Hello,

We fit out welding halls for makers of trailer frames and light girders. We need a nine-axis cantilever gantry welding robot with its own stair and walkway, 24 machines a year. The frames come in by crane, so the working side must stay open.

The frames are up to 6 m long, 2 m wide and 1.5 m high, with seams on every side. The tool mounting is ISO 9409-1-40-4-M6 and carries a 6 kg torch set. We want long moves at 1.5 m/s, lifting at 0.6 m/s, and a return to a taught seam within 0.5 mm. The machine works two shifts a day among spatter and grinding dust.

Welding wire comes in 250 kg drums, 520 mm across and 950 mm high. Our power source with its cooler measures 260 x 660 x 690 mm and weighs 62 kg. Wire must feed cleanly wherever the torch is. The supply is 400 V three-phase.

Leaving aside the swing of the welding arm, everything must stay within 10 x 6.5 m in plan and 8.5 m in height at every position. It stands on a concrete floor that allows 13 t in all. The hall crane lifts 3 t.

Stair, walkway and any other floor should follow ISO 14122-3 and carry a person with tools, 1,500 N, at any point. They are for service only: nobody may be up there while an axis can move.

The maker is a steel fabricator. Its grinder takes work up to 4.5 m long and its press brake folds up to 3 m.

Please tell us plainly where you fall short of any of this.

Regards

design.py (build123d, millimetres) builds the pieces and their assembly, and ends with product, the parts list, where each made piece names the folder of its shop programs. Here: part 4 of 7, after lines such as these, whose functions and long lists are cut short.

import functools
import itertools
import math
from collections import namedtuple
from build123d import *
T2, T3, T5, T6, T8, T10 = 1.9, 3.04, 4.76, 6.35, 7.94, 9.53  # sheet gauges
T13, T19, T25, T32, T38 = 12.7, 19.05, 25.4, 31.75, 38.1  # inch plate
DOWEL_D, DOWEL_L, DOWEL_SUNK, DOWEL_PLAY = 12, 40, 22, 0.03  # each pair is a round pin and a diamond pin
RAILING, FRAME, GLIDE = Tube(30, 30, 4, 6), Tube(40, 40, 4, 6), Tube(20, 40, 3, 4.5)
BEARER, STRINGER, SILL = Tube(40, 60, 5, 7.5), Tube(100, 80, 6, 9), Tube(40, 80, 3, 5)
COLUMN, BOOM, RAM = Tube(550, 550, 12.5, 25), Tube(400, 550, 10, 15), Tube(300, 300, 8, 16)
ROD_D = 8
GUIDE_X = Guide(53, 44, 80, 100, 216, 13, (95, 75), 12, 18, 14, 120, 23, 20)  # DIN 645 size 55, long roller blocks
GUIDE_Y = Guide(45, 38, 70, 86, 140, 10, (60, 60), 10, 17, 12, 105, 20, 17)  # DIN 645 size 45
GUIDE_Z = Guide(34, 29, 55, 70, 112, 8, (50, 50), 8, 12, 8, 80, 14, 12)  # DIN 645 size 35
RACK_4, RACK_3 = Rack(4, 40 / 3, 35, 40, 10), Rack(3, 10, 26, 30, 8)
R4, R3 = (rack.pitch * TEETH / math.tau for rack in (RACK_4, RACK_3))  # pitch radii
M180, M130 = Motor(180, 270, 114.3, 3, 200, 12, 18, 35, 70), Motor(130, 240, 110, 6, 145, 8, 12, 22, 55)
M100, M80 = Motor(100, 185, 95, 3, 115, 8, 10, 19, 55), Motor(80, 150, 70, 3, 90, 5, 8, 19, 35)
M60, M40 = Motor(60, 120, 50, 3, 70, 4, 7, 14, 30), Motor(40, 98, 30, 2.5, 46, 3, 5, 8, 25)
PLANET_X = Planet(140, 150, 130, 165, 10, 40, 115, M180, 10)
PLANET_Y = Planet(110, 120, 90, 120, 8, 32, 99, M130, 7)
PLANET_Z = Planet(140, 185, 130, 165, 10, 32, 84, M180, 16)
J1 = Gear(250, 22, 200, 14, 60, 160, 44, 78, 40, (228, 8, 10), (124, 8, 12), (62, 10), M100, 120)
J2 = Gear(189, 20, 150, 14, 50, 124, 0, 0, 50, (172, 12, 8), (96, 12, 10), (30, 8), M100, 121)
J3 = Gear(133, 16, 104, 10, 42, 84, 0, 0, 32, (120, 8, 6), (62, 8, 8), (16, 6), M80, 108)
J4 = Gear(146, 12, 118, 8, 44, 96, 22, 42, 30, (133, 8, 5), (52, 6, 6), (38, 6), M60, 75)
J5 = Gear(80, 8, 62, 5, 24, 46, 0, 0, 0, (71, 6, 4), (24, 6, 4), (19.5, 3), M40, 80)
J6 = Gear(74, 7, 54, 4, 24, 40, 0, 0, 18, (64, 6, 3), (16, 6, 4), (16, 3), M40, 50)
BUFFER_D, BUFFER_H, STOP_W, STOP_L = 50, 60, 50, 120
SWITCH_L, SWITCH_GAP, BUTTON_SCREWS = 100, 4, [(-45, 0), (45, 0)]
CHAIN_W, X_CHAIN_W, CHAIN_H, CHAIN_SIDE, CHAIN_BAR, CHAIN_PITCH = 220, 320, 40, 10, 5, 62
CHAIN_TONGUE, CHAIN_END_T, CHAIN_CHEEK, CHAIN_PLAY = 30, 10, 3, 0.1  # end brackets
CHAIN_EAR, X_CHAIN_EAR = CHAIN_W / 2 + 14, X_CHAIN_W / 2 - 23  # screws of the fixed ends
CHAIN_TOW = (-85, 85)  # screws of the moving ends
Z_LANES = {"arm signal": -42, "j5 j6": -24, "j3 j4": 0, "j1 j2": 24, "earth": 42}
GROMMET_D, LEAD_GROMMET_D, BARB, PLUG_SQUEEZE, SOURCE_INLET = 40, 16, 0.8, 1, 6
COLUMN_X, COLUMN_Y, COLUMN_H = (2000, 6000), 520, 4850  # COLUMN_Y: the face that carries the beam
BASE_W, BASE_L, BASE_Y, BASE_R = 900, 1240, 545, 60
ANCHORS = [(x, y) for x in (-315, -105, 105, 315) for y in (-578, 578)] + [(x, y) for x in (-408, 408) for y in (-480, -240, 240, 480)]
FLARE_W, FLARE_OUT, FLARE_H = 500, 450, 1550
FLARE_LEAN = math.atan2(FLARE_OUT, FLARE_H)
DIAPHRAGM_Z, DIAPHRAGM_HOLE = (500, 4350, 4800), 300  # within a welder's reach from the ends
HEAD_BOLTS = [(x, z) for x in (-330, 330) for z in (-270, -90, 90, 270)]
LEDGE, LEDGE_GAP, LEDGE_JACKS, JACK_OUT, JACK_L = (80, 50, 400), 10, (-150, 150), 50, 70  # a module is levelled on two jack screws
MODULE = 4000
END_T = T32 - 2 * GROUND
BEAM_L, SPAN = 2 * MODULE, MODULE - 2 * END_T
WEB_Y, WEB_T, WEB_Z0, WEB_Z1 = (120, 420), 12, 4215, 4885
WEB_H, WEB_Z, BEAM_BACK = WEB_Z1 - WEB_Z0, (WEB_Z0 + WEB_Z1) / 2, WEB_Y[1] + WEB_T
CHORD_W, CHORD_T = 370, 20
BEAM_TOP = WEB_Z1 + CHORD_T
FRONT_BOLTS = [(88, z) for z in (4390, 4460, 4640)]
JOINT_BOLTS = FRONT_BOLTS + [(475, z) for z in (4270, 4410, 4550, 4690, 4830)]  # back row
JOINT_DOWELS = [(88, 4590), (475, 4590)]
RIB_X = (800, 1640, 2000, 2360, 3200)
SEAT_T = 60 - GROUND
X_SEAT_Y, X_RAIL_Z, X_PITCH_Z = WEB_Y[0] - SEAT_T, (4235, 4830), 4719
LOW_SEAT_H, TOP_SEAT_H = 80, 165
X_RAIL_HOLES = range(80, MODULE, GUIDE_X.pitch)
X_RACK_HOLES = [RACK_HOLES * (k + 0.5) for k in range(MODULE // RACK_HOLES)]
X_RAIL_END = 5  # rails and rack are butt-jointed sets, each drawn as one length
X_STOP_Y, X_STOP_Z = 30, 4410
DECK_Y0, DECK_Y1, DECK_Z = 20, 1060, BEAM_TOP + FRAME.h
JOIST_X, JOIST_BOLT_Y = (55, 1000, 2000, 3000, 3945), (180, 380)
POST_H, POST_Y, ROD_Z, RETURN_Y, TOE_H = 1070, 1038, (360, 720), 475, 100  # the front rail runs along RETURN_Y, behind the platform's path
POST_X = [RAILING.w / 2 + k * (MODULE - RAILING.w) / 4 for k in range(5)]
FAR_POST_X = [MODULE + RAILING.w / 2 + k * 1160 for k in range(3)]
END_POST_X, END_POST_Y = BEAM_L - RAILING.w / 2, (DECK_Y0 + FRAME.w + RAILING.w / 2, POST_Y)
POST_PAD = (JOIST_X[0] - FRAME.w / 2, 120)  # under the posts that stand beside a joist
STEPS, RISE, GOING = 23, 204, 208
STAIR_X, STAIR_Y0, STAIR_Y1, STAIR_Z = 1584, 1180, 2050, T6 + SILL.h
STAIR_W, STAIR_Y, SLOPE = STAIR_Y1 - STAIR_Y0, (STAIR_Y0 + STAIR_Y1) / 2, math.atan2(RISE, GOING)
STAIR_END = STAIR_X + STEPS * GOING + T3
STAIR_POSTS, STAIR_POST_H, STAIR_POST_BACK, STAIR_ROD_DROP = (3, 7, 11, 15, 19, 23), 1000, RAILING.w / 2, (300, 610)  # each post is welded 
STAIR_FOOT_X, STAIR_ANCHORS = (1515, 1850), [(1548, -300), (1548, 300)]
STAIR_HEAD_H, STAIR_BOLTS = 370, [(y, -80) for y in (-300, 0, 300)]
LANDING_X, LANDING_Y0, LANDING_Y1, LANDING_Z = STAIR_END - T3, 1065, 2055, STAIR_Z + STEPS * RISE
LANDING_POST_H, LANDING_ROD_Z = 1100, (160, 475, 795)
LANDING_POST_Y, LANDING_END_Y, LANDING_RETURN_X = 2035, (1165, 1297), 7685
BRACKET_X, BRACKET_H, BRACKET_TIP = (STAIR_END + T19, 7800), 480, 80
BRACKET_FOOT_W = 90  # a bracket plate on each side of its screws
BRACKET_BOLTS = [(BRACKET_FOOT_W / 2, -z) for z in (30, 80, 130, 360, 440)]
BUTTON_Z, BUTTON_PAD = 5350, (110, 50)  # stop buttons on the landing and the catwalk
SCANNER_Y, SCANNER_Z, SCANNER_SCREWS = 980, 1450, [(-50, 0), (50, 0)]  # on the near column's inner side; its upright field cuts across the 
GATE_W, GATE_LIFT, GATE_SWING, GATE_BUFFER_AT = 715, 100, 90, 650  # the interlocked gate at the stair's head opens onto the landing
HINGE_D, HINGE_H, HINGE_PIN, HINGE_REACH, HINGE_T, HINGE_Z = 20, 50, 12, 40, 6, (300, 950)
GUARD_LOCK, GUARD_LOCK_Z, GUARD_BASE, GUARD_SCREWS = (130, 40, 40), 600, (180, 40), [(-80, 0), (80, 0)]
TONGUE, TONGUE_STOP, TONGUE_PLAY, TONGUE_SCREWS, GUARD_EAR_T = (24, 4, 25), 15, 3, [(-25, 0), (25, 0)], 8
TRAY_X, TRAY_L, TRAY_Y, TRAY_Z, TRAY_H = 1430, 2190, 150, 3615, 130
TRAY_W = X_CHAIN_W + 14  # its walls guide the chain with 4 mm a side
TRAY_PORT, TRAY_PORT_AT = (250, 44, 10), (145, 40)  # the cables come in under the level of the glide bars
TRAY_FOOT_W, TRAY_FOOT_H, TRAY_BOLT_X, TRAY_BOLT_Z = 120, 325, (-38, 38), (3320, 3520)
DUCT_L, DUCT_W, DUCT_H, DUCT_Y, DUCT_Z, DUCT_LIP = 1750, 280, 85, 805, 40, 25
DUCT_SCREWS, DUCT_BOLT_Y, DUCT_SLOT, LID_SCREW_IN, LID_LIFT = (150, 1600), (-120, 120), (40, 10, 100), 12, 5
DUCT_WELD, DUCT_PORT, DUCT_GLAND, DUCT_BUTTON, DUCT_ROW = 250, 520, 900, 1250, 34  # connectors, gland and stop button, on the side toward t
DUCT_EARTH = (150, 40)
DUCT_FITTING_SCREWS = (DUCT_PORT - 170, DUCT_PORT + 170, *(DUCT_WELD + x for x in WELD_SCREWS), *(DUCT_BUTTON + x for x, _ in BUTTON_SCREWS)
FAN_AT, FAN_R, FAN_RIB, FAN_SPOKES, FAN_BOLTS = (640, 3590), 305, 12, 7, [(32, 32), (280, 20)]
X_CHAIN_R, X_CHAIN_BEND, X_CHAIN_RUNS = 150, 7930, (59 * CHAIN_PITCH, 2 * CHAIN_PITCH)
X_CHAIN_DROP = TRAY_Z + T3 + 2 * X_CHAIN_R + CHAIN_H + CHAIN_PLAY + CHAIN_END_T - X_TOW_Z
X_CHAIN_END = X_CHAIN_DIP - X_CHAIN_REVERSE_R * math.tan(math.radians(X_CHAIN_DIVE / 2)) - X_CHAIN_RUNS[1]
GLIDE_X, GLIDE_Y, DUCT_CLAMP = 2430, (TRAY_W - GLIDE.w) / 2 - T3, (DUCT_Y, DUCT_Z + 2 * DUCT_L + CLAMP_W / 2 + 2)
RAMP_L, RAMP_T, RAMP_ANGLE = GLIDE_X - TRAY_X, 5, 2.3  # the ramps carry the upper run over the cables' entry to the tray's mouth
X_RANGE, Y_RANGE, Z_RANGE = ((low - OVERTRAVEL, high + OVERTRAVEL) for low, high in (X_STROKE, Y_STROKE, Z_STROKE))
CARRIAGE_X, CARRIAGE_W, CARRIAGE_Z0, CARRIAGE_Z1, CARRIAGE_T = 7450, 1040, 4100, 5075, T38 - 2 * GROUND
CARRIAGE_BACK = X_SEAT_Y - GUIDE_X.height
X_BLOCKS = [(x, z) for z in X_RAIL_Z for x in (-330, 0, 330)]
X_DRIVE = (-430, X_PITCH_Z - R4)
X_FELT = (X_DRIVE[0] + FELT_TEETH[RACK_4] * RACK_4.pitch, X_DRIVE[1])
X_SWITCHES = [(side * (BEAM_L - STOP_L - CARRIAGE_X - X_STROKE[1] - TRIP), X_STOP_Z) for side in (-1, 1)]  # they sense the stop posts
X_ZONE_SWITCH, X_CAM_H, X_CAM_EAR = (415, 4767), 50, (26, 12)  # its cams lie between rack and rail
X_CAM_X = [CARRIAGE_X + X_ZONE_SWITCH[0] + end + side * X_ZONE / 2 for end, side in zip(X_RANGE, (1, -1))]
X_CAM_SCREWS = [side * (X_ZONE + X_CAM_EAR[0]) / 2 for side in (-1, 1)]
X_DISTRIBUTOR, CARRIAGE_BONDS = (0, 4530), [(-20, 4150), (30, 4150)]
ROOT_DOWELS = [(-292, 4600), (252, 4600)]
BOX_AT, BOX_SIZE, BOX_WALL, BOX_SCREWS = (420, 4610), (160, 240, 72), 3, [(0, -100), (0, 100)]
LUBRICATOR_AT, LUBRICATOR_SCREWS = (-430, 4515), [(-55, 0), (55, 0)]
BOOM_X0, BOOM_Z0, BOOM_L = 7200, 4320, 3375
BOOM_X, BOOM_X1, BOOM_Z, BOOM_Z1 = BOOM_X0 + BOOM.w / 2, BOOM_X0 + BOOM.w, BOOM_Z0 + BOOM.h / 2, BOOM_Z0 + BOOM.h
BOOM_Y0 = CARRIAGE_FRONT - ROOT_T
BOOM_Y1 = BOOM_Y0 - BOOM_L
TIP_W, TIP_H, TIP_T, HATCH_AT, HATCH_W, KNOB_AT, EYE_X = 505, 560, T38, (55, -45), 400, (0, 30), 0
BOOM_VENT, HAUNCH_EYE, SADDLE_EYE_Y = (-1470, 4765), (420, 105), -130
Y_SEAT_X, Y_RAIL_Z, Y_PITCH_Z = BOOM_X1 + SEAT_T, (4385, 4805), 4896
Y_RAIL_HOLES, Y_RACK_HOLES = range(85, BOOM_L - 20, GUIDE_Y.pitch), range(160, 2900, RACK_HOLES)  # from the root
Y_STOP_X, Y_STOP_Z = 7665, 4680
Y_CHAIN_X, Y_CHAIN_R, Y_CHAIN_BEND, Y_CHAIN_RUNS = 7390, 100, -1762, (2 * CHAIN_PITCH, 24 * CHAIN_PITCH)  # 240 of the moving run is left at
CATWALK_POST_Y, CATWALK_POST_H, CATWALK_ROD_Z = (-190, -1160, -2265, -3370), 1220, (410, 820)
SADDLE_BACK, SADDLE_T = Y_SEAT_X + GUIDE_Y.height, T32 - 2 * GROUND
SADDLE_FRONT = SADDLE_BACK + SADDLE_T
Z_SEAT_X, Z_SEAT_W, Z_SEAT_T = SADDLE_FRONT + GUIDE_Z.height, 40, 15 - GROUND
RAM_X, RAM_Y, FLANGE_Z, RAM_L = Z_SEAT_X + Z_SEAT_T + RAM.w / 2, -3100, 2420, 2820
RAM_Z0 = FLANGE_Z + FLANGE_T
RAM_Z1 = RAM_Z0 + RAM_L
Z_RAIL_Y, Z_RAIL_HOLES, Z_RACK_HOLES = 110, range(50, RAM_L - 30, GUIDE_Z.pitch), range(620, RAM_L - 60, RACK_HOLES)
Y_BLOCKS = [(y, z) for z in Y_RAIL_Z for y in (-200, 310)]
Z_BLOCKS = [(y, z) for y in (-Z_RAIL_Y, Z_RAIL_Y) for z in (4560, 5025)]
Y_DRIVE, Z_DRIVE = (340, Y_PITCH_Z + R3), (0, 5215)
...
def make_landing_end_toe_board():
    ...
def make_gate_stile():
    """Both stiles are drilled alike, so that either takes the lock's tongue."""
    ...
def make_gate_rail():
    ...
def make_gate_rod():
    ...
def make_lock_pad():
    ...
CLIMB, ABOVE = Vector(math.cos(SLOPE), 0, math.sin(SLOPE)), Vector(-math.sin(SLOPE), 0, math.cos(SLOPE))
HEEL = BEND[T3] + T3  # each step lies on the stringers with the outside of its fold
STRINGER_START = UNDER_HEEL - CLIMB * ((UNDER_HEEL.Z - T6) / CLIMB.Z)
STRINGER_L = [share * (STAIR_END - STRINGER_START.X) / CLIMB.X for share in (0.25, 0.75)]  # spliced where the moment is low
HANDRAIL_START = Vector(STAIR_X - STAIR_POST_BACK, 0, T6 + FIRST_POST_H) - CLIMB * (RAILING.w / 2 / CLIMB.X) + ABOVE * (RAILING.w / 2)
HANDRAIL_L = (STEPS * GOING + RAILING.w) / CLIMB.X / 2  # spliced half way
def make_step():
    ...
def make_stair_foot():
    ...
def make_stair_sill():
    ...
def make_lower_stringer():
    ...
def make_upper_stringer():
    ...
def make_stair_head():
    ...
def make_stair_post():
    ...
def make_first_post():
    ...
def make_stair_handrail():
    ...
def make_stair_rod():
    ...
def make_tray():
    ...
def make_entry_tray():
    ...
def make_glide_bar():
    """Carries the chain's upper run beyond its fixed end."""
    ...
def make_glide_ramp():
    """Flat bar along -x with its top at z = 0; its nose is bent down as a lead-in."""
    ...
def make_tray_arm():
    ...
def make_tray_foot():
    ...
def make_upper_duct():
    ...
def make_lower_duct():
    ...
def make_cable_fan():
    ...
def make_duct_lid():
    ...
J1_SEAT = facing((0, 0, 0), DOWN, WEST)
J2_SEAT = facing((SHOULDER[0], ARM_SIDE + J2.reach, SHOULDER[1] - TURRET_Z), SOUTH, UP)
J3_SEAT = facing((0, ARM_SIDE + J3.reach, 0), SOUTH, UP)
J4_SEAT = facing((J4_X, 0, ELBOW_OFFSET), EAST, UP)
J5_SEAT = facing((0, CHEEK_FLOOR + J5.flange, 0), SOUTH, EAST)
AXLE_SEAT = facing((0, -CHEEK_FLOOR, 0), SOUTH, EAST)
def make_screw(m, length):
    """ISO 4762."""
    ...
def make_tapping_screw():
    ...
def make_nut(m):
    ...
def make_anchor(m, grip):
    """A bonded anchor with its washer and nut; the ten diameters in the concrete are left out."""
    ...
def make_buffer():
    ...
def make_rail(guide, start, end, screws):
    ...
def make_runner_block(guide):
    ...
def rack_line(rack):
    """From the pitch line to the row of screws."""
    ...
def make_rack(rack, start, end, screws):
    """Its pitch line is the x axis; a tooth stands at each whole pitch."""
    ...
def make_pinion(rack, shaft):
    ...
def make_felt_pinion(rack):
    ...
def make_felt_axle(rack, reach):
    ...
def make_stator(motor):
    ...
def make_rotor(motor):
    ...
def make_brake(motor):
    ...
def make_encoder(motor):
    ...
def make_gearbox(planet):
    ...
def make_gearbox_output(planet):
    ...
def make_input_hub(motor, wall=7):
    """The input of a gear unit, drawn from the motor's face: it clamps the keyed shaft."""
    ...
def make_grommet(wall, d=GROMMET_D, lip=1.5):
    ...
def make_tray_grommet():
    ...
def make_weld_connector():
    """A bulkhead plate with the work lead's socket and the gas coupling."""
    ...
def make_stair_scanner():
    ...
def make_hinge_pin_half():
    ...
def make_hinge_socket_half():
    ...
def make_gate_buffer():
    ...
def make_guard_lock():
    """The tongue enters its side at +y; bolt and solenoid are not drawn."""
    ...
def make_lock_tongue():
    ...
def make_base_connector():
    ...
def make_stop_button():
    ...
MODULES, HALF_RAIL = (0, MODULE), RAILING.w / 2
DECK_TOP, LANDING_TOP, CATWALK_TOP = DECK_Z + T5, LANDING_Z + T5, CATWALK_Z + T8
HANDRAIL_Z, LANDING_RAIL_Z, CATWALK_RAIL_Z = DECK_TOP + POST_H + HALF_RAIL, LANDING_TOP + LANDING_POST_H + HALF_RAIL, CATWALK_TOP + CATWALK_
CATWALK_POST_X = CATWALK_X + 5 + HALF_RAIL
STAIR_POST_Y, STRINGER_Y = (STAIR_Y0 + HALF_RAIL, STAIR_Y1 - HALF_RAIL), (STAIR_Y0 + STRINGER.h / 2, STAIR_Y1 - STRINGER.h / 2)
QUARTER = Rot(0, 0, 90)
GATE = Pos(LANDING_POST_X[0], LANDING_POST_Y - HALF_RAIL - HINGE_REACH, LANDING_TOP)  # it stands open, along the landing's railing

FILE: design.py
GATE_STILE_X, GATE_RAIL = (HINGE_REACH + HALF_RAIL, HINGE_REACH + GATE_W - HALF_RAIL), GATE * yz(HINGE_REACH, 0, LANDING_POST_H + HALF_RAIL)
RAIL_ENDS = {
    "walkway 1": [facing((0, POST_Y, HANDRAIL_Z), WEST, UP), xz(POST_X[0], RETURN_Y - HALF_RAIL, HANDRAIL_Z)],
    "walkway 2": [yz(FAR_POST_X[-1] + HALF_RAIL, POST_Y, HANDRAIL_Z), xz(END_POST_X, END_POST_Y[0] - HALF_RAIL, HANDRAIL_Z), facing((END_POST_X, POST_Y + HALF_RAIL, HANDRAIL_Z), NORTH, UP)],
    "landing": [facing((x - HALF_RAIL, y, LANDING_RAIL_Z), WEST, UP) for x, y in ((LANDING_POST_X[0], LANDING_POST_Y), (LANDING_RETURN_X, LANDING_END_Y[0]))]
    + [yz(BEAM_L, LANDING_POST_Y, LANDING_RAIL_Z), xz(END_POST_X, LANDING_END_Y[0] - HALF_RAIL, LANDING_RAIL_Z)],
    "stair": [facing(HANDRAIL_START + CLIMB * ((1 + side) * HANDRAIL_L) + (0, y, 0), CLIMB * side, ABOVE) for y in STAIR_POST_Y for side in (-1, 1)],
    "catwalk": [facing((CATWALK_POST_X, CATWALK_POST_Y[0] + HALF_RAIL, CATWALK_RAIL_Z), NORTH, UP), xz(CATWALK_POST_X, CATWALK_POST_Y[-1] - HALF_RAIL, CATWALK_RAIL_Z),
                yz(BOOM_X0 - 10, CATWALK_POST_Y[-1], CATWALK_RAIL_Z)],
    "gate": [GATE_RAIL * Rot(0, 180, 0), GATE_RAIL * Pos(0, 0, GATE_W)],
}
SHAFTS = [Pos(x, COLUMN_Y + COLUMN.h / 2, T38) for x in COLUMN_X]
DUCTS = [facing((COLUMN_X[0] - COLUMN.w / 2, DUCT_Y - DUCT_W / 2, DUCT_Z + k * DUCT_L), WEST, UP) for k in (0, 1)]
STOP_POSTS = [yz(0, X_STOP_Y, X_STOP_Z), facing((BEAM_L, X_STOP_Y, X_STOP_Z), WEST, UP), xz(Y_STOP_X, BOOM_Y0, Y_STOP_Z), facing((Y_STOP_X, BOOM_Y1, Y_STOP_Z), NORTH, UP)]
Z_STOPS = [yz(SADDLE_FRONT, RAM_Y + Z_STOP_Y, RAM_Z1 + Z_RANGE[0] - BUFFER_H - STOP_W / 2), facing((SADDLE_FRONT, RAM_Y + Z_STOP_Y, RAM_Z0 + Z_RANGE[1] + BUFFER_H + STOP_W / 2), EAST, SOUTH)]
X_RAILS = [xz(0, X_SEAT_Y, z) for z in X_RAIL_Z]
Y_RAILS = [facing((Y_SEAT_X, BOOM_Y0, z), EAST, SOUTH) for z in Y_RAIL_Z]
Z_RAILS = [facing((Z_SEAT_X, RAM_Y + y, RAM_Z0), WEST, UP) for y in (-Z_RAIL_Y, Z_RAIL_Y)]
X_RACK = facing((BEAM_L, X_SEAT_Y, X_PITCH_Z), SOUTH, WEST)
Y_RACK = yz(Y_SEAT_X, RAM_Y + Y_DRIVE[0] - Y_RACK_LEAD, Y_PITCH_Z)
Z_RACK = facing((Z_SEAT_X, RAM_Y + R3, Z_DRIVE[1] + Z_RACK_LEAD), WEST, DOWN)
X_RAIL_SCREWS, X_RACK_SCREWS = ([m + x for m in MODULES for x in row] for row in (X_RAIL_HOLES, X_RACK_HOLES))
Y_RACK_SCREWS = [BOOM_Y0 - s - Y_RACK.position.Y for s in Y_RACK_HOLES]
Z_RACK_SCREWS = [Z_RACK.position.Z - RAM_Z0 - s for s in Z_RACK_HOLES]
X_CHAIN = facing((X_CHAIN_BEND, TRAY_Y + TRAY_W / 2, TRAY_Z + T3), NORTH, WEST)
FAN = yz(COLUMN_X[0] - COLUMN.w / 2 - T3, *FAN_AT)
CLAMPS = [facing((COLUMN_X[0] - COLUMN.w / 2, *DUCT_CLAMP), WEST, NORTH), xz(RAM_X, RAM_Y + RAM.h / 2 + TROUGH_H, TROUGH_CLAMP_Z)]
Y_CHAIN = facing((Y_CHAIN_X, Y_CHAIN_BEND, BOOM_Z1), WEST, SOUTH)
Z_CHAIN = facing((RAM_X, RAM_Y + RAM.h / 2 + T3, Z_CHAIN_BEND), EAST, DOWN)
HATCH = xz(BOOM_X + HATCH_AT[0], BOOM_Y1 - TIP_T, BOOM_Z + HATCH_AT[1])


def on(frame, points, z=0):
    return [frame * Pos(x, y, z) for x, y in points]


def under(frame, points, z=0):
    return [frame * Pos(x, y, z) * Rot(0, 180, 0) for x, y in points]


def ears(chain, runs, y, way, ear=CHAIN_EAR):
    return [chain * facing((runs[0] + CHAIN_TONGUE / 2, y, z), way) for z in (-ear, ear)]


CHAIN_ENDS = [chain * xz(reach, 2 * radius + CHAIN_H + CHAIN_PLAY + CHAIN_END_T - drop, 0) for chain, radius, reach, drop in (
    (X_CHAIN, X_CHAIN_R, X_CHAIN_BEND - X_CHAIN_END, X_CHAIN_DROP), (Y_CHAIN, Y_CHAIN_R, Y_CHAIN_RUNS[1], 0), (Z_CHAIN, Z_CHAIN_R, Z_CHAIN_RUNS[1], 0))]
END_SCREWS = [(CHAIN_TONGUE / 2, y) for y in CHAIN_TOW]
CARRIAGE, SADDLE_AT = xz(CARRIAGE_X, CARRIAGE_BACK, 0), yz(SADDLE_BACK, RAM_Y, 0)
BOX, LUBRICATOR = on(CARRIAGE, [BOX_AT, LUBRICATOR_AT], CARRIAGE_T)
BUTTON_PADS = [facing((LANDING_RETURN_X - HALF_RAIL, LANDING_END_Y[0], BUTTON_Z), WEST, UP), facing((CATWALK_POST_X, CATWALK_POST_Y[0] + HALF_RAIL, BUTTON_Z), NORTH, UP)]
SCANNER = facing((COLUMN_X[0] + COLUMN.w / 2, SCANNER_Y, SCANNER_Z), EAST, UP)
HINGES = {wing: [GATE * facing((0, 0, z), way, wing) for z, way in zip(HINGE_Z, (UP, DOWN))] for wing in (NORTH, EAST)}  # their pins face each other, so the gate can't be lifted off
LOCK_PAD = facing((GATE.position.X - HALF_RAIL - TONGUE_STOP - GUARD_LOCK[1] / 2, STAIR_Y0 + RAILING.w, LANDING_TOP + GUARD_LOCK_Z), NORTH, UP)
LOCK_TONGUE = GATE * facing((GATE_STILE_X[1], -HALF_RAIL, GUARD_LOCK_Z), SOUTH, UP)
DISTRIBUTORS = under(CARRIAGE, [X_DISTRIBUTOR]) + under(SADDLE_AT, SADDLE_DISTRIBUTORS[:1]) + on(SADDLE_AT, SADDLE_DISTRIBUTORS[1:], SADDLE_T)
ROOT_EYE = facing((BOOM_X0 + 20, BOOM_Y0 - HAUNCH_EYE[0], BOOM_Z1 + HAUNCH_EYE[1]), WEST, UP)
BONDS = [at * Rot(0, 0, turn) for at, turn in zip(on(CARRIAGE, CARRIAGE_BONDS, CARRIAGE_T) + under(SADDLE_AT, SADDLE_BONDS), (-90, -90, 0, 180))]
BONDS.append(facing((RAM_X + Z_LANES["earth"], RAM_Y + RAM.h / 2, RAM_BOND_Z), NORTH, UP))
Z_SWITCH_OUT = RAM_X - RAM.w / 2 - CAM_SIZE[0] - SWITCH_GAP - SADDLE_BACK
ZONE_SWITCHES = [*on(CARRIAGE, [X_ZONE_SWITCH], X_CAM_H + SWITCH_GAP - GUIDE_X.height),
                 *on(SADDLE_AT, [Y_ZONE_SWITCH], BOOM_X1 + Y_CAM_H + SWITCH_GAP - SADDLE_BACK),
                 *under(SADDLE_AT, [Z_ZONE_SWITCH], Z_SWITCH_OUT)]
GEARBOX = {"x": under(CARRIAGE, [X_DRIVE], CARRIAGE_T)[0], "y": under(SADDLE_AT, [Y_DRIVE], SADDLE_T)[0], "z": on(SADDLE_AT, [Z_DRIVE])[0]}
FELT = {"x": under(CARRIAGE, [X_FELT])[0], "y": under(SADDLE_AT, [Y_FELT])[0], "z": on(SADDLE_AT, [Z_FELT], SADDLE_T)[0]}
FELT_REACH = {"x": PLANET_X.reach - CARRIAGE_T, "y": PLANET_Y.reach - SADDLE_T, "z": PLANET_Z.reach - SADDLE_T}
SWITCHES = [*on(CARRIAGE, X_SWITCHES, CARRIAGE_BACK - X_STOP_Y + STOP_W / 2 + SWITCH_GAP),
            *on(SADDLE_AT, Y_SWITCHES, Y_STOP_X + STOP_W / 2 + SWITCH_GAP - SADDLE_BACK),
            *under(SADDLE_AT, Z_SWITCHES, Z_SWITCH_OUT)]
ARM = facing((RAM_X, RAM_Y, FLANGE_Z), DOWN, SOUTH)
TURRET = ARM * Pos(0, 0, TURRET_Z)
LID, ARM_BOARD = ARM * Pos(0, 0, -GASKET_GAP - T5), ARM * Pos(*ARM_BOARD_AT, -GASKET_GAP)
DOWEL_PAIRS = [on(yz(MODULE, 0, 0), JOINT_DOWELS, -DOWEL_SUNK), on(CARRIAGE, ROOT_DOWELS, CARRIAGE_T - DOWEL_SUNK), [at * QUARTER for at in on(ARM, FOOT_DOWELS, -DOWEL_SUNK)]]
SHOULDER_SLEEVE = [(0, -50, SLEEVE_Z), (0, SLEEVE_Y, SLEEVE_Z), *((SHOULDER[0], y, SHOULDER[1] - TURRET_Z) for y in (SLEEVE_Y, SLEEVE_END))]
ELBOW_SLEEVE = [(0, SLEEVE_END, 0), (0, SLEEVE_Y, 0), *((ROLL_PORT_X, y, ROLL_COVER_Z + y) for y in (SLEEVE_Y, -ROLL_SOCKET[0] / math.sqrt(2)))]
ELBOW = ARM * Pos(SHOULDER[0], 0, SHOULDER[1] + UPPER_ARM)
CENTRE = ELBOW * Pos(FOREARM, 0, ELBOW_OFFSET)
REDUCER = {"j1": TURRET * J1_SEAT, "j2": TURRET * J2_SEAT, "j3": ELBOW * J3_SEAT, "j4": ELBOW * J4_SEAT, "j5": CENTRE * J5_SEAT, "j6": CENTRE * yz(WRIST_FRONT - RING_SPIGOT + J6.wall, 0, 0)}
UPPER = REDUCER["j2"] * Pos(0, 0, J2.reach)
PLANETS, GEARS = {"x": PLANET_X, "y": PLANET_Y, "z": PLANET_Z}, {"j1": J1, "j2": J2, "j3": J3, "j4": J4, "j5": J5, "j6": J6}
MOTOR = {axis: GEARBOX[axis] * Pos(0, 0, -planet.length) for axis, planet in PLANETS.items()}
MOTOR |= {axis: REDUCER[axis] * Pos(gear.offset, 0, -gear.wall) for axis, gear in GEARS.items()}
MOTOR |= {axis: MOTOR[axis] * Rot(0, 0, turn) for axis, turn in (("x", 180), ("z", 90), ("j3", -90), ("j4", 180), ("j6", 90))}  # sockets toward their cables
MOTOR["j5"] = CENTRE * facing((-BELT_SPAN, CHEEK_FLOOR, 0), NORTH, DOWN)
COVERS = [CENTRE * facing((-BELT_SPAN / 2, side * CHEEK_FACE, 0), (0, side, 0), EAST) for side in (1, -1)]
EARTHS = [DUCTS[0] * Pos(DUCT_EARTH[0], DUCT_W / 2 + DUCT_EARTH[1], T2), ARM * facing((*ARM_EARTH, BASE_DECK[0]), DOWN, WEST),
          CENTRE * AXLE_SEAT * Pos(*FOREARM_EARTH) * Rot(0, 0, 180), TURRET * Pos(*TURRET_EARTH, J1.wall), UPPER * Pos(*UPPER_EARTH, HUB_FLOOR) * Rot(0, 0, 180),
          REDUCER["j3"] * facing((*ELBOW_EARTH, -J3.wall), DOWN, EAST), LID * Pos(*LID_EARTH, T5) * Rot(0, 0, -45)]
PULLEYS = [MOTOR["j5"] * Pos(0, 0, PULLEY_Y - CHEEK_FLOOR), CENTRE * xz(0, PULLEY_Y + PULLEY_W, 0)]
BEARING = CENTRE * facing((0, -WRIST_SIDE, 0), NORTH, EAST)

COPIES, BODIES = {}, {"frame": []}


def copies(*pieces):
    return [name for piece in pieces for name in COPIES if piece in (name, name.rpartition("-")[0])]


def fit(piece, shape, bodies, places):
    """Copies of a piece at their places, entered on one body or each on its own."""
    placed = [place * shape for place in places]
    for k, (place, copy) in enumerate(zip(places, placed)):
        name = f"{piece}-{k + 1}"
        COPIES[name] = place, shape, copy
        BODIES.setdefault(bodies if isinstance(bodies, str) else bodies[k], []).append(name)
    return placed


if __name__ == "__main__":
    assembly = Compound(children=[
        *fit("Base plate", make_base_plate(), "frame", [Pos(x, BASE_Y, 0) for x in COLUMN_X]),  # Base plate
        *fit("Column shaft", make_column_shaft(), "frame", SHAFTS),  # Column shaft
        *fit("Column cap", make_column_cap(), "frame", [at * Pos(0, 0, COLUMN_H) for at in SHAFTS]),  # Column cap
        *fit("Diaphragm", make_diaphragm(), "frame", [at * Pos(0, 0, z) for at in SHAFTS for z in DIAPHRAGM_Z]),  # Diaphragm
        *fit("Flare side", make_flare_side(), "frame", [yz(x + side, COLUMN_Y, T38) for x in COLUMN_X for side in (-FLARE_W / 2, FLARE_W / 2 - T13)]),  # Flare side
        *fit("Flare front", make_flare_front(), "frame", [facing((x, COLUMN_Y - FLARE_OUT, T38), (0, math.cos(FLARE_LEAN), -math.sin(FLARE_LEAN)), WEST) for x in COLUMN_X]),  # Flare front
        *fit("Column head", make_column_head(), "frame", [xz(x, COLUMN_Y, WEB_Z) for x in COLUMN_X]),  # Column head
        *fit("Beam ledge", make_beam_ledge(), "frame", [yz(x - LEDGE[2] / 2, COLUMN_Y - LEDGE[0] / 2, WEB_Z0 - CHORD_T - LEDGE_GAP - LEDGE[1] / 2) for x in COLUMN_X]),  # Beam ledge
        *fit("Jack screw", make_screw(20, JACK_L), "frame", [facing((c + x, COLUMN_Y - JACK_OUT, WEB_Z0 - CHORD_T - JACK_L), DOWN) for c in COLUMN_X for x in LEDGE_JACKS]),  # Jack screw

        *fit("Column anchor", make_anchor(24, T38), "frame", [Pos(c + x, BASE_Y + y, T38) for c in COLUMN_X for x, y in ANCHORS]),  # Column anchor
        *fit("Beam flange", make_beam_flange(), "frame", [yz(m + x, 0, WEB_Z) for m in MODULES for x in (0, MODULE - END_T)]),  # Beam flange
        *fit("Bottom chord", make_bottom_chord(), "frame", [yz(m + END_T, WEB_Y[0] + CHORD_W / 2, WEB_Z0 - CHORD_T / 2) for m in MODULES]),  # Bottom chord
        *fit("Top chord", make_top_chord(), "frame", [yz(m + END_T, WEB_Y[0] + CHORD_W / 2, WEB_Z1 + CHORD_T / 2) for m in MODULES]),  # Top chord
        *fit("Front web", make_front_web(), "frame", [yz(m + END_T, WEB_Y[0] + WEB_T / 2, WEB_Z) for m in MODULES]),  # Front web
        *fit("Back web", make_back_web(), "frame", [yz(m + END_T, WEB_Y[1] + WEB_T / 2, WEB_Z) for m in MODULES]),  # Back web
        *fit("Beam rib", make_beam_rib(), "frame", [yz(m + x - T10 / 2, (sum(WEB_Y) + WEB_T) / 2, WEB_Z) for m in MODULES for x in RIB_X]),  # Beam rib
        *fit("Beam pad", make_beam_pad(), "frame", [xz(x, COLUMN_Y - T25, WEB_Z) for x in COLUMN_X]),  # Beam pad
        *fit("X lower seat", make_x_lower_seat(), "frame", [yz(m + END_T, X_SEAT_Y + SEAT_T / 2, X_RAIL_Z[0]) for m in MODULES]),  # X lower seat
        *fit("X upper seat", make_x_upper_seat(), "frame", [yz(m + END_T, X_SEAT_Y + SEAT_T / 2, WEB_Z1 - TOP_SEAT_H / 2) for m in MODULES]),  # X upper seat
        *fit("Head screw", make_screw(20, 55), "frame", [facing((c + x, COLUMN_Y, WEB_Z + z), NORTH) for c in COLUMN_X for x, z in HEAD_BOLTS]),  # Head screw
        *fit("Joint screw", make_screw(16, 90), "frame", [facing((MODULE - END_T, y, z), WEST) for y, z in JOINT_BOLTS]),  # Joint screw
        *fit("Joint nut", make_nut(16), "frame", [yz(MODULE + END_T, y, z) for y, z in JOINT_BOLTS]),  # Joint nut
        *fit("X stop plate", make_x_stop_plate(), "frame", [yz(x, 0, X_STOP_Z) for x in (-T25, BEAM_L)]),  # X stop plate
        *fit("Stop post", make_stop_post(), ["frame"] * 2 + ["carriage"] * 2, STOP_POSTS),  # Stop post
        *fit("Stop screw", make_screw(16, 80), "frame", [facing((x, y, z), way) for x, way in ((-T25, WEST), (BEAM_L + T25, EAST)) for y, z in FRONT_BOLTS]),  # Stop screw
        *fit("Stop nut", make_nut(16), "frame", [facing((x, y, z), way) for x, way in ((END_T, EAST), (BEAM_L - END_T, WEST)) for y, z in FRONT_BOLTS]),  # Stop nut
        *fit("Buffer", make_buffer(), ["frame"] * 2 + ["carriage"] * 2 + ["saddle"] * 2, [at * Pos(0, 0, STOP_L) for at in STOP_POSTS] + [at * facing((0, STOP_W / 2, Z_STOP_X), NORTH) for at in Z_STOPS]),  # Buffer
        *fit("Walkway stringer", make_walkway_stringer(), "frame", [yz(m, y, BEAM_TOP + FRAME.h / 2) for m in MODULES for y in (DECK_Y0 + FRAME.w / 2, DECK_Y1 - FRAME.w / 2)]),  # Walkway stringer
        *fit("Walkway joist", make_walkway_joist(), "frame", [xz(m + x, DECK_Y1 - FRAME.w, BEAM_TOP + FRAME.h / 2) for m in MODULES for x in JOIST_X]),  # Walkway joist
        *fit("Walkway knee", make_walkway_knee(), "frame", [yz(m + x - T8 / 2, WEB_Y[0] + CHORD_W, BEAM_TOP) for m in MODULES for x in JOIST_X if m + x not in COLUMN_X]),  # Walkway knee
        *fit("Deck plate", make_deck_plate(), "frame", [at for m in MODULES for at in (Pos(m, DECK_Y0, DECK_Z), Pos(m + MODULE, DECK_Y0, DECK_TOP) * Rot(0, 180, 0))]),  # Deck plate
        *fit("Joist screw", make_screw(12, 20), "frame", [Pos(m + x, y, BEAM_TOP + FRAME.wall) for m in MODULES for x in JOIST_X for y in JOIST_BOLT_Y]),  # Joist screw
        *fit("Walkway post", make_walkway_post(), "frame", [Pos(x, RETURN_Y, DECK_TOP) for x in (POST_X[0], *JOIST_X[1:])] + [Pos(x, POST_Y, DECK_TOP) for x in POST_X + FAR_POST_X] + [Pos(END_POST_X, y, DECK_TOP) * QUARTER for y in END_POST_Y] + [Pos(MODULE + x, RETURN_Y, DECK_TOP) for x in JOIST_X]),  # Walkway post
        *fit("Post pad", make_post_pad(), "frame", [Pos(x, y, DECK_Z - T13) for x, y in ((POST_PAD[0] / 2, RETURN_Y), (BEAM_L - POST_PAD[0] / 2, DECK_Y0 + FRAME.w + POST_PAD[1] / 2))]),  # Post pad
        *fit("Handrail cap", make_handrail_cap(), ["frame"] * 13 + ["carriage"] * 3 + ["gate"] * 2, [at for ends in RAIL_ENDS.values() for at in ends]),  # Handrail cap
        *fit("Long handrail", make_long_handrail(), "frame", [yz(0, POST_Y, HANDRAIL_Z)]),  # Long handrail
        *fit("Long rod", make_long_rod(), "frame", [yz(0, POST_Y, DECK_TOP + z) for z in ROD_Z]),  # Long rod
        *fit("Short handrail", make_short_handrail(), "frame", [yz(MODULE, POST_Y, HANDRAIL_Z)]),  # Short handrail
        *fit("Short rod", make_short_rod(), "frame", [yz(MODULE, POST_Y, DECK_TOP + z) for z in ROD_Z]),  # Short rod
        *fit("Return handrail", make_return_handrail(), "frame", [xz(POST_X[0], POST_Y - HALF_RAIL, HANDRAIL_Z)]),  # Return handrail
        *fit("Return rod", make_return_rod(), "frame", [xz(POST_X[0], POST_Y - HALF_RAIL, DECK_TOP + z) for z in ROD_Z]),  # Return rod
        *fit("End handrail", make_end_handrail(), "frame", [xz(END_POST_X, POST_Y + HALF_RAIL, HANDRAIL_Z)]),  # End handrail
        *fit("End rod", make_end_rod(), "frame", [xz(END_POST_X, POST_Y + HALF_RAIL, DECK_TOP + z) for z in ROD_Z]),  # End rod
        *fit("Front handrail", make_front_handrail(), "frame", [yz(x, RETURN_Y, HANDRAIL_Z) for x in (RAILING.w, MODULE)]),  # Front handrail
        *fit("Front rod", make_front_rod(), "frame", [yz(m, RETURN_Y, DECK_TOP + z) for m in MODULES for z in ROD_Z]),  # Front rod
        *fit("Long toe board", make_long_toe_board(), "frame", [xz(m, POST_Y + HALF_RAIL + T5, DECK_TOP) for m in MODULES]),  # Long toe board
        *fit("Short toe board", make_short_toe_board(), "frame", [xz(FAR_POST_X[-1] + HALF_RAIL - MODULE, POST_Y + HALF_RAIL + T5, DECK_TOP)]),  # Short toe board
        *fit("End toe board", make_end_toe_board(), "frame", [yz(x, RETURN_Y - HALF_RAIL, DECK_TOP) for x in (RAILING.w, BEAM_L - RAILING.w - T5)]),  # End toe board
        *fit("Landing bracket", make_landing_bracket(), "frame", [yz(x + side, BEAM_BACK + T13, LANDING_Z - FRAME.h) for x in BRACKET_X for side in (0, BRACKET_FOOT_W - T10)]),  # Landing bracket
        *fit("Bracket foot", make_bracket_foot(), "frame", [xz(x, BEAM_BACK + T13, LANDING_Z - FRAME.h) for x in BRACKET_X]),  # Bracket foot
        *fit("Bracket screw", make_screw(12, 25), "frame", [facing((b + x, BEAM_BACK + T13, LANDING_Z - FRAME.h + z), NORTH) for b in BRACKET_X for x, z in BRACKET_BOLTS]),  # Bracket screw
        *fit("Landing joist", make_landing_joist(), "frame", [yz(BRACKET_X[0], y, LANDING_Z - FRAME.h / 2) for y in (LANDING_Y0 + FRAME.w / 2, (LANDING_Y0 + LANDING_Y1) / 2, LANDING_Y1 - FRAME.w / 2)]),  # Landing joist
        *fit("Landing trimmer", make_landing_trimmer(), "frame", [xz(x, (LANDING_Y0 + LANDING_Y1 - FRAME.w) / 2, LANDING_Z - FRAME.h / 2) for x in (LANDING_RETURN_X, BEAM_L - FRAME.w / 2)]),  # Landing trimmer
        *fit("Landing plate", make_landing_plate(), "frame", [Pos(LANDING_X, LANDING_Y0, LANDING_Z)]),  # Landing plate
        *fit("Landing post", make_landing_post(), "frame", [Pos(x, LANDING_POST_Y, LANDING_TOP) for x in LANDING_POST_X] + [Pos(END_POST_X, y, LANDING_TOP) * QUARTER for y in LANDING_END_Y] + [Pos(LANDING_RETURN_X, LANDING_END_Y[0], LANDING_TOP)]),  # Landing post
        *fit("Landing handrail", make_landing_handrail(), "frame", [yz(LANDING_POST_X[0] - HALF_RAIL, LANDING_POST_Y, LANDING_RAIL_Z)]),  # Landing handrail
        *fit("Landing rod", make_landing_rod(), "frame", [yz(LANDING_POST_X[0] - HALF_RAIL, LANDING_POST_Y, LANDING_TOP + z) for z in LANDING_ROD_Z]),  # Landing rod
        *fit("Landing end handrail", make_landing_end_handrail(), "frame", [xz(END_POST_X, LANDING_POST_Y - HALF_RAIL, LANDING_RAIL_Z)]),  # Landing end handrail
        *fit("Landing end rod", make_landing_end_rod(), "frame", [xz(END_POST_X, LANDING_POST_Y - HALF_RAIL, LANDING_TOP + z) for z in LANDING_ROD_Z]),  # Landing end rod
        *fit("Landing return", make_landing_return(), "frame", [yz(LANDING_RETURN_X - HALF_RAIL, LANDING_END_Y[0], LANDING_RAIL_Z)]),  # Landing return
        *fit("Landing return rod", make_landing_return_rod(), "frame", [yz(LANDING_RETURN_X - HALF_RAIL, LANDING_END_Y[0], LANDING_TOP + z) for z in LANDING_ROD_Z]),  # Landing return rod
        *fit("Landing toe board", make_landing_toe_board(), "frame", [xz(LANDING_POST_X[0] - HALF_RAIL, LANDING_POST_Y + HALF_RAIL + T5, LANDING_TOP)]),  # Landing toe board
        *fit("Landing end toe board", make_landing_end_toe_board(), "frame", [yz(BEAM_L - RAILING.w - T5, LANDING_Y0, LANDING_TOP)]),  # Landing end toe board
        *fit("Gate stile", make_gate_stile(), "gate", [GATE * Pos(x, 0, GATE_LIFT) for x in GATE_STILE_X]),  # Gate stile
        *fit("Gate rail", make_gate_rail(), "gate", [GATE_RAIL]),  # Gate rail
        *fit("Gate rod", make_gate_rod(), "gate", [GATE * yz(HINGE_REACH, 0, z) for z in LANDING_ROD_Z]),  # Gate rod
        *fit("Hinge pin half", make_hinge_pin_half(), "frame", HINGES[NORTH]),  # Hinge pin half
        *fit("Hinge socket half", make_hinge_socket_half(), "gate", HINGES[EAST]),  # Hinge socket half
        *fit("Gate buffer", make_gate_buffer(), "gate", [GATE_RAIL * yz(HALF_RAIL, 0, GATE_BUFFER_AT)]),  # Gate buffer
        *fit("Lock pad", make_lock_pad(), "frame", [LOCK_PAD]),  # Lock pad
        *fit("Guard lock", make_guard_lock(), "frame", [LOCK_PAD * Pos(0, 0, T10)]),  # Guard lock
        *fit("Lock tongue", make_lock_tongue(), "gate", [LOCK_TONGUE]),  # Lock tongue
        *fit("Guard screw", make_screw(5, 16), ["frame"] * 2 + ["gate"] * 2, on(LOCK_PAD, GUARD_SCREWS, T10 + GUARD_EAR_T) + on(LOCK_TONGUE, TONGUE_SCREWS, GUARD_EAR_T)),  # Guard screw
        *fit("Stair foot", make_stair_foot(), "frame", [Pos(STAIR_X, STAIR_Y, 0)]),  # Stair foot
        *fit("Stair sill", make_stair_sill(), "frame", [xz(STAIR_X + SILL.w / 2, STAIR_Y1, T6 + SILL.h / 2)]),  # Stair sill
        *fit("Lower stringer", make_lower_stringer(), "frame", [facing(STRINGER_START + (0, y, 0), CLIMB, ABOVE) for y in STRINGER_Y]),  # Lower stringer
        *fit("Upper stringer", make_upper_stringer(), "frame", [facing(STRINGER_START + CLIMB * STRINGER_L[0] + (0, y, 0), CLIMB, ABOVE) for y in STRINGER_Y]),  # Upper stringer
        *fit("Step", make_step(), "frame", [facing((STAIR_X + k * GOING, STAIR_Y1, STAIR_Z + k * RISE), UP, SOUTH) for k in range(STEPS)]),  # Step
        *fit("Stair head", make_stair_head(), "frame", [yz(STAIR_END, STAIR_Y, LANDING_Z)]),  # Stair head
        *fit("First post", make_first_post(), "frame", [Pos(STAIR_X - STAIR_POST_BACK, y, T6) for y in STAIR_POST_Y]),  # First post
        *fit("Stair post", make_stair_post(), "frame", [Pos(STAIR_X + k * GOING - STAIR_POST_BACK, y, STAIR_Z + (k - 1) * RISE + HEEL) for y in STAIR_POST_Y for k in STAIR_POSTS]),  # Stair post
        *fit("Stair handrail", make_stair_handrail(), "frame", [facing(HANDRAIL_START + CLIMB * (k * HANDRAIL_L) + (0, y, 0), CLIMB, ABOVE) for y in STAIR_POST_Y for k in (0, 1)]),  # Stair handrail
        *fit("Stair rod", make_stair_rod(), "frame", [facing(HANDRAIL_START + CLIMB * (k * HANDRAIL_L + HALF_RAIL) + (0, y, -drop), CLIMB, ABOVE) for y in (STAIR_Y0 - ROD_D / 2, STAIR_Y1 + ROD_D / 2) for drop in STAIR_ROD_DROP for k in (0, 1)]),  # Stair rod
        *fit("Stair screw", make_screw(12, 25), "frame", [yz(BRACKET_X[0] + T10, STAIR_Y + y, LANDING_Z + z) for y, z in STAIR_BOLTS]),  # Stair screw
        *fit("Stair anchor", make_anchor(12, T6), "frame", [Pos(x, STAIR_Y + y, T6) for x, y in STAIR_ANCHORS]),  # Stair anchor
        *fit("Tray", make_tray(), "frame", [Pos(TRAY_X + k * TRAY_L, TRAY_Y, TRAY_Z) for k in (1, 2)]),  # Tray
        *fit("Entry tray", make_entry_tray(), "frame", [Pos(TRAY_X, TRAY_Y, TRAY_Z)]),  # Entry tray
        *fit("Tray grommet", make_tray_grommet(), "frame", [xz(TRAY_X + TRAY_PORT_AT[0], TRAY_Y + TRAY_W - T3, TRAY_Z + TRAY_PORT_AT[1])]),  # Tray grommet
        *fit("Glide bar", make_glide_bar(), "frame", [yz(GLIDE_X, TRAY_Y + TRAY_W / 2 + y, TRAY_Z + T3 + GLIDE.h / 2) for y in (-GLIDE_Y, GLIDE_Y)]),  # Glide bar
        *fit("Glide ramp", make_glide_ramp(), "frame", [Pos(GLIDE_X, TRAY_Y + TRAY_W / 2 + y, TRAY_Z + T3 + GLIDE.h) * Rot(0, RAMP_ANGLE, 0) for y in (-GLIDE_Y, GLIDE_Y)]),  # Glide ramp
        *fit("Tray arm", make_tray_arm(), "frame", [xz(x, COLUMN_Y - T10, TRAY_Z - BEARER.h / 2) for x in COLUMN_X]),  # Tray arm
        *fit("Tray foot", make_tray_foot(), "frame", [xz(x, COLUMN_Y, TRAY_Z) for x in COLUMN_X]),  # Tray foot
        *fit("Tray screw", make_screw(10, 20), "frame", [xz(c + x, COLUMN_Y - T10, z) for c in COLUMN_X for x in TRAY_BOLT_X for z in TRAY_BOLT_Z]),  # Tray screw
        *fit("Lower duct", make_lower_duct(), "frame", DUCTS[:1]),  # Lower duct
        *fit("Upper duct", make_upper_duct(), "frame", DUCTS[1:]),  # Upper duct
        *fit("Duct lid", make_duct_lid(), "frame", [at * Pos(0, DUCT_W + T2, DUCT_H + LID_LIFT) * Rot(180, 0, 0) for at in DUCTS]),  # Duct lid
        *fit("Cable fan", make_cable_fan(), "frame", [FAN]),  # Cable fan
        *fit("Duct screw", make_screw(8, 12), "frame", [at * Pos(s, DUCT_W / 2 + y, T2) for at in DUCTS for s in DUCT_SCREWS for y in DUCT_BOLT_Y] + under(FAN, FAN_BOLTS)),  # Duct screw
        *fit("Lid screw", make_tapping_screw(), "frame", [at * facing((s, y, DUCT_H - LID_SCREW_IN), way) for at in DUCTS for s in DUCT_SCREWS for y, way in ((-T2, SOUTH), (DUCT_W + T2, NORTH))]),  # Lid screw
        *fit("Base connector", make_base_connector(), "frame", [DUCTS[0] * facing((DUCT_PORT, DUCT_W, DUCT_ROW), NORTH, EAST)]),  # Base connector
        *fit("Weld connector", make_weld_connector(), "frame", [DUCTS[0] * facing((DUCT_WELD, DUCT_W, DUCT_ROW), NORTH, EAST)]),  # Weld connector
        *fit("Duct grommet", make_grommet(T2, LEAD_GROMMET_D), "frame", [DUCTS[0] * facing((DUCT_GLAND, DUCT_W, DUCT_ROW), NORTH)]),  # Duct grommet
        *fit("Stair scanner", make_stair_scanner(), "frame", [SCANNER]),  # Stair scanner
        *fit("Scanner screw", make_screw(6, 16), "frame", on(SCANNER, SCANNER_SCREWS, 6)),  # Scanner screw
        *fit("Stop button", make_stop_button(), ["frame", "frame", "carriage"], [DUCTS[0] * facing((DUCT_BUTTON, DUCT_W, DUCT_ROW), NORTH, EAST)] + [at * Pos(0, 0, T10) for at in BUTTON_PADS]),  # Stop button
        *fit("Fitting screw", make_tapping_screw(), "frame", [DUCTS[0] * facing((s, DUCT_W + 4, DUCT_ROW), NORTH) for s in DUCT_FITTING_SCREWS]),  # Fitting screw
        *fit("X rail", make_rail(GUIDE_X, X_RAIL_END, BEAM_L - X_RAIL_END, X_RAIL_SCREWS), "frame", X_RAILS),  # X rail
        *fit("X block", make_runner_block(GUIDE_X), "carriage", [xz(CARRIAGE_X + x, X_SEAT_Y, z) for x, z in X_BLOCKS]),  # X block
        *fit("X rail screw", make_screw(14, 45), "frame", [at * Pos(s, 0, GUIDE_X.rail_h - GUIDE_X.sink_h) for at in X_RAILS for s in X_RAIL_SCREWS]),  # X rail screw
        *fit("X block screw", make_screw(12, 40), "carriage", on(CARRIAGE, fours(X_BLOCKS, *GUIDE_X.holes), CARRIAGE_T - 13)),  # X block screw
        *fit("Y rail", make_rail(GUIDE_Y, 45, BOOM_L - 10, Y_RAIL_HOLES), "carriage", Y_RAILS),  # Y rail
        *fit("Y block", make_runner_block(GUIDE_Y), "saddle", [yz(Y_SEAT_X, RAM_Y + y, z) for y, z in Y_BLOCKS]),  # Y block
        *fit("Y rail screw", make_screw(12, 40), "carriage", [at * Pos(s, 0, GUIDE_Y.rail_h - GUIDE_Y.sink_h) for at in Y_RAILS for s in Y_RAIL_HOLES]),  # Y rail screw
        *fit("Y block screw", make_screw(10, 45), "saddle", on(SADDLE_AT, fours(Y_BLOCKS, *GUIDE_Y.holes), SADDLE_T)),  # Y block screw
        *fit("Z rail", make_rail(GUIDE_Z, 20, RAM_L - 20, Z_RAIL_HOLES), "ram", Z_RAILS),  # Z rail
        *fit("Z block", make_runner_block(GUIDE_Z), "saddle", [facing((Z_SEAT_X, RAM_Y + y, z), WEST, UP) for y, z in Z_BLOCKS]),  # Z block
        *fit("Z rail screw", make_screw(8, 30), "ram", [at * Pos(s, 0, GUIDE_Z.rail_h - GUIDE_Z.sink_h) for at in Z_RAILS for s in Z_RAIL_HOLES]),  # Z rail screw
        *fit("Z block screw", make_screw(8, 40), "saddle", under(SADDLE_AT, fours(Z_BLOCKS, *GUIDE_Z.holes))),  # Z block screw
        *fit("X rack", make_rack(RACK_4, X_RAIL_END, BEAM_L - X_RAIL_END, X_RACK_SCREWS), "frame", [X_RACK]),  # X rack
        *fit("X rack screw", make_screw(10, 45), "frame", [X_RACK * Pos(s, -rack_line(RACK_4), RACK_4.width - RACK_4.m) for s in X_RACK_SCREWS]),  # X rack screw
        *fit("X zone cam", make_x_zone_cam(), "frame", [Pos(x, X_SEAT_Y, X_ZONE_SWITCH[1] - T13 / 2) for x in X_CAM_X]),  # X zone cam
        *fit("Cam screw", make_screw(6, 25), "frame", [xz(x + s, X_SEAT_Y - X_CAM_EAR[1], X_ZONE_SWITCH[1]) for x in X_CAM_X for s in X_CAM_SCREWS]),  # Cam screw
        *fit("X pinion", make_pinion(RACK_4, PLANET_X.shaft), "x pinion", [GEARBOX["x"] * Pos(0, 0, PLANET_X.reach - RACK_4.width + 2)]),  # X pinion
        *fit("X gearbox", make_gearbox(PLANET_X), "carriage", [GEARBOX["x"]]),  # X gearbox
        *fit("X gearbox output", make_gearbox_output(PLANET_X), "x pinion", [GEARBOX["x"]]),  # X gearbox output
        *fit("X gearbox input", make_input_hub(PLANET_X.motor), "x rotor", [MOTOR["x"]]),  # X gearbox input
        *fit("X gearbox screw", make_screw(10, 55), "carriage", on(GEARBOX["x"], ring(PLANET_X.pcd, 4), CARRIAGE_T)),  # X gearbox screw
        *fit("X motor screw", make_screw(12, 40), "carriage", under(MOTOR["x"], ring(PLANET_X.motor.pcd, 4), -PLANET_X.motor.flange)),  # X motor screw
        *fit("X felt pinion", make_felt_pinion(RACK_4), "x felt", [FELT["x"] * Pos(0, 0, FELT_REACH["x"] - RACK_4.width + 2)]),  # X felt pinion
        *fit("X felt axle", make_felt_axle(RACK_4, FELT_REACH["x"]), "carriage", [FELT["x"]]),  # X felt axle
        *fit("Y rack", make_rack(RACK_3, 0, Y_RACK_L, Y_RACK_SCREWS), "carriage", [Y_RACK]),  # Y rack
        *fit("Y rack screw", make_screw(8, 35), "carriage", [Y_RACK * Pos(s, -rack_line(RACK_3), RACK_3.width - RACK_3.m) for s in Y_RACK_SCREWS]),  # Y rack screw
        *fit("Y pinion", make_pinion(RACK_3, PLANET_Y.shaft), "y pinion", [GEARBOX["y"] * Pos(0, 0, PLANET_Y.reach - RACK_3.width + 2)]),  # Y pinion

        *fit("Y gearbox", make_gearbox(PLANET_Y), "saddle", [GEARBOX["y"]]),  # Y gearbox
        *fit("Y gearbox output", make_gearbox_output(PLANET_Y), "y pinion", [GEARBOX["y"]]),  # Y gearbox output
        *fit("Y gearbox input", make_input_hub(PLANET_Y.motor), "y rotor", [MOTOR["y"]]),  # Y gearbox input
        *fit("Y gearbox screw", make_screw(8, 45), "saddle", on(GEARBOX["y"], ring(PLANET_Y.pcd, 4), SADDLE_T)),  # Y gearbox screw
        *fit("Y motor screw", make_screw(8, 25), "saddle", under(MOTOR["y"], ring(PLANET_Y.motor.pcd, 4), -PLANET_Y.motor.flange)),  # Y motor screw
        *fit("Y felt pinion", make_felt_pinion(RACK_3), "y felt", [FELT["y"] * Pos(0, 0, FELT_REACH["y"] - RACK_3.width + 2)]),  # Y felt pinion
        *fit("Y felt axle", make_felt_axle(RACK_3, FELT_REACH["y"]), "saddle", [FELT["y"]]),  # Y felt axle
        *fit("Z rack", make_rack(RACK_3, 0, Z_RACK_L, Z_RACK_SCREWS), "ram", [Z_RACK]),  # Z rack
        *fit("Z rack screw", make_screw(8, 35), "ram", [Z_RACK * Pos(s, -rack_line(RACK_3), RACK_3.width - RACK_3.m) for s in Z_RACK_SCREWS]),  # Z rack screw
        *fit("Z pinion", make_pinion(RACK_3, PLANET_Z.shaft), "z pinion", [GEARBOX["z"] * Pos(0, 0, PLANET_Z.reach - RACK_3.width + 2)]),  # Z pinion
        *fit("Z gearbox", make_gearbox(PLANET_Z), "saddle", [GEARBOX["z"]]),  # Z gearbox
        *fit("Z gearbox output", make_gearbox_output(PLANET_Z), "z pinion", [GEARBOX["z"]]),  # Z gearbox output
        *fit("Z gearbox input", make_input_hub(PLANET_Z.motor), "z rotor", [MOTOR["z"]]),  # Z gearbox input
        *fit("Z gearbox screw", make_screw(10, 45), "saddle", on(GEARBOX["z"], ring(PLANET_Z.pcd, 4), SADDLE_T)),  # Z gearbox screw
        *fit("Z motor screw", make_screw(12, 40), "saddle", under(MOTOR["z"], ring(PLANET_Z.motor.pcd, 4), -PLANET_Z.motor.flange)),  # Z motor screw
        *fit("Z felt pinion", make_felt_pinion(RACK_3), "z felt", [FELT["z"] * Pos(0, 0, FELT_REACH["z"] - RACK_3.width + 2)]),  # Z felt pinion
        *fit("Z felt axle", make_felt_axle(RACK_3, FELT_REACH["z"]), "saddle", [FELT["z"]]),  # Z felt axle
        *fit("Motor 180 stator", make_stator(M180), ["carriage", "saddle"], [MOTOR["x"], MOTOR["z"]]),  # Motor 180 stator
        *fit("Motor 180 rotor", make_rotor(M180), ["x rotor", "z rotor"], [MOTOR["x"], MOTOR["z"]]),  # Motor 180 rotor
        *fit("Motor 180 brake", make_brake(M180), ["carriage", "saddle"], [MOTOR["x"], MOTOR["z"]]),  # Motor 180 brake
        *fit("Motor 180 encoder", make_encoder(M180), ["carriage", "saddle"], [MOTOR["x"], MOTOR["z"]]),  # Motor 180 encoder
        *fit("Motor 130 stator", make_stator(M130), "saddle", [MOTOR["y"]]),  # Motor 130 stator
        *fit("Motor 130 rotor", make_rotor(M130), ["y rotor"], [MOTOR["y"]]),  # Motor 130 rotor
        *fit("Motor 130 brake", make_brake(M130), "saddle", [MOTOR["y"]]),  # Motor 130 brake
        *fit("Motor 130 encoder", make_encoder(M130), "saddle", [MOTOR["y"]]),  # Motor 130 encoder
        *fit("Motor 100 stator", make_stator(M100), "turret", [MOTOR["j1"], MOTOR["j2"]]),  # Motor 100 stator
        *fit("Motor 100 rotor", make_rotor(M100), ["j1 rotor", "j2 rotor"], [MOTOR["j1"], MOTOR["j2"]]),  # Motor 100 rotor
        *fit("Motor 100 brake", make_brake(M100), "turret", [MOTOR["j1"], MOTOR["j2"]]),  # Motor 100 brake
        *fit("Motor 100 encoder", make_encoder(M100), "turret", [MOTOR["j1"], MOTOR["j2"]]),  # Motor 100 encoder
        *fit("Motor 80 stator", make_stator(M80), "elbow", [MOTOR["j3"]]),  # Motor 80 stator
        *fit("Motor 80 rotor", make_rotor(M80), ["j3 rotor"], [MOTOR["j3"]]),  # Motor 80 rotor
        *fit("Motor 80 brake", make_brake(M80), "elbow", [MOTOR["j3"]]),  # Motor 80 brake
        *fit("Motor 80 encoder", make_encoder(M80), "elbow", [MOTOR["j3"]]),  # Motor 80 encoder
        *fit("Motor 60 stator", make_stator(M60), "elbow", [MOTOR["j4"]]),  # Motor 60 stator
        *fit("Motor 60 rotor", make_rotor(M60), ["j4 rotor"], [MOTOR["j4"]]),  # Motor 60 rotor
        *fit("Motor 60 brake", make_brake(M60), "elbow", [MOTOR["j4"]]),  # Motor 60 brake
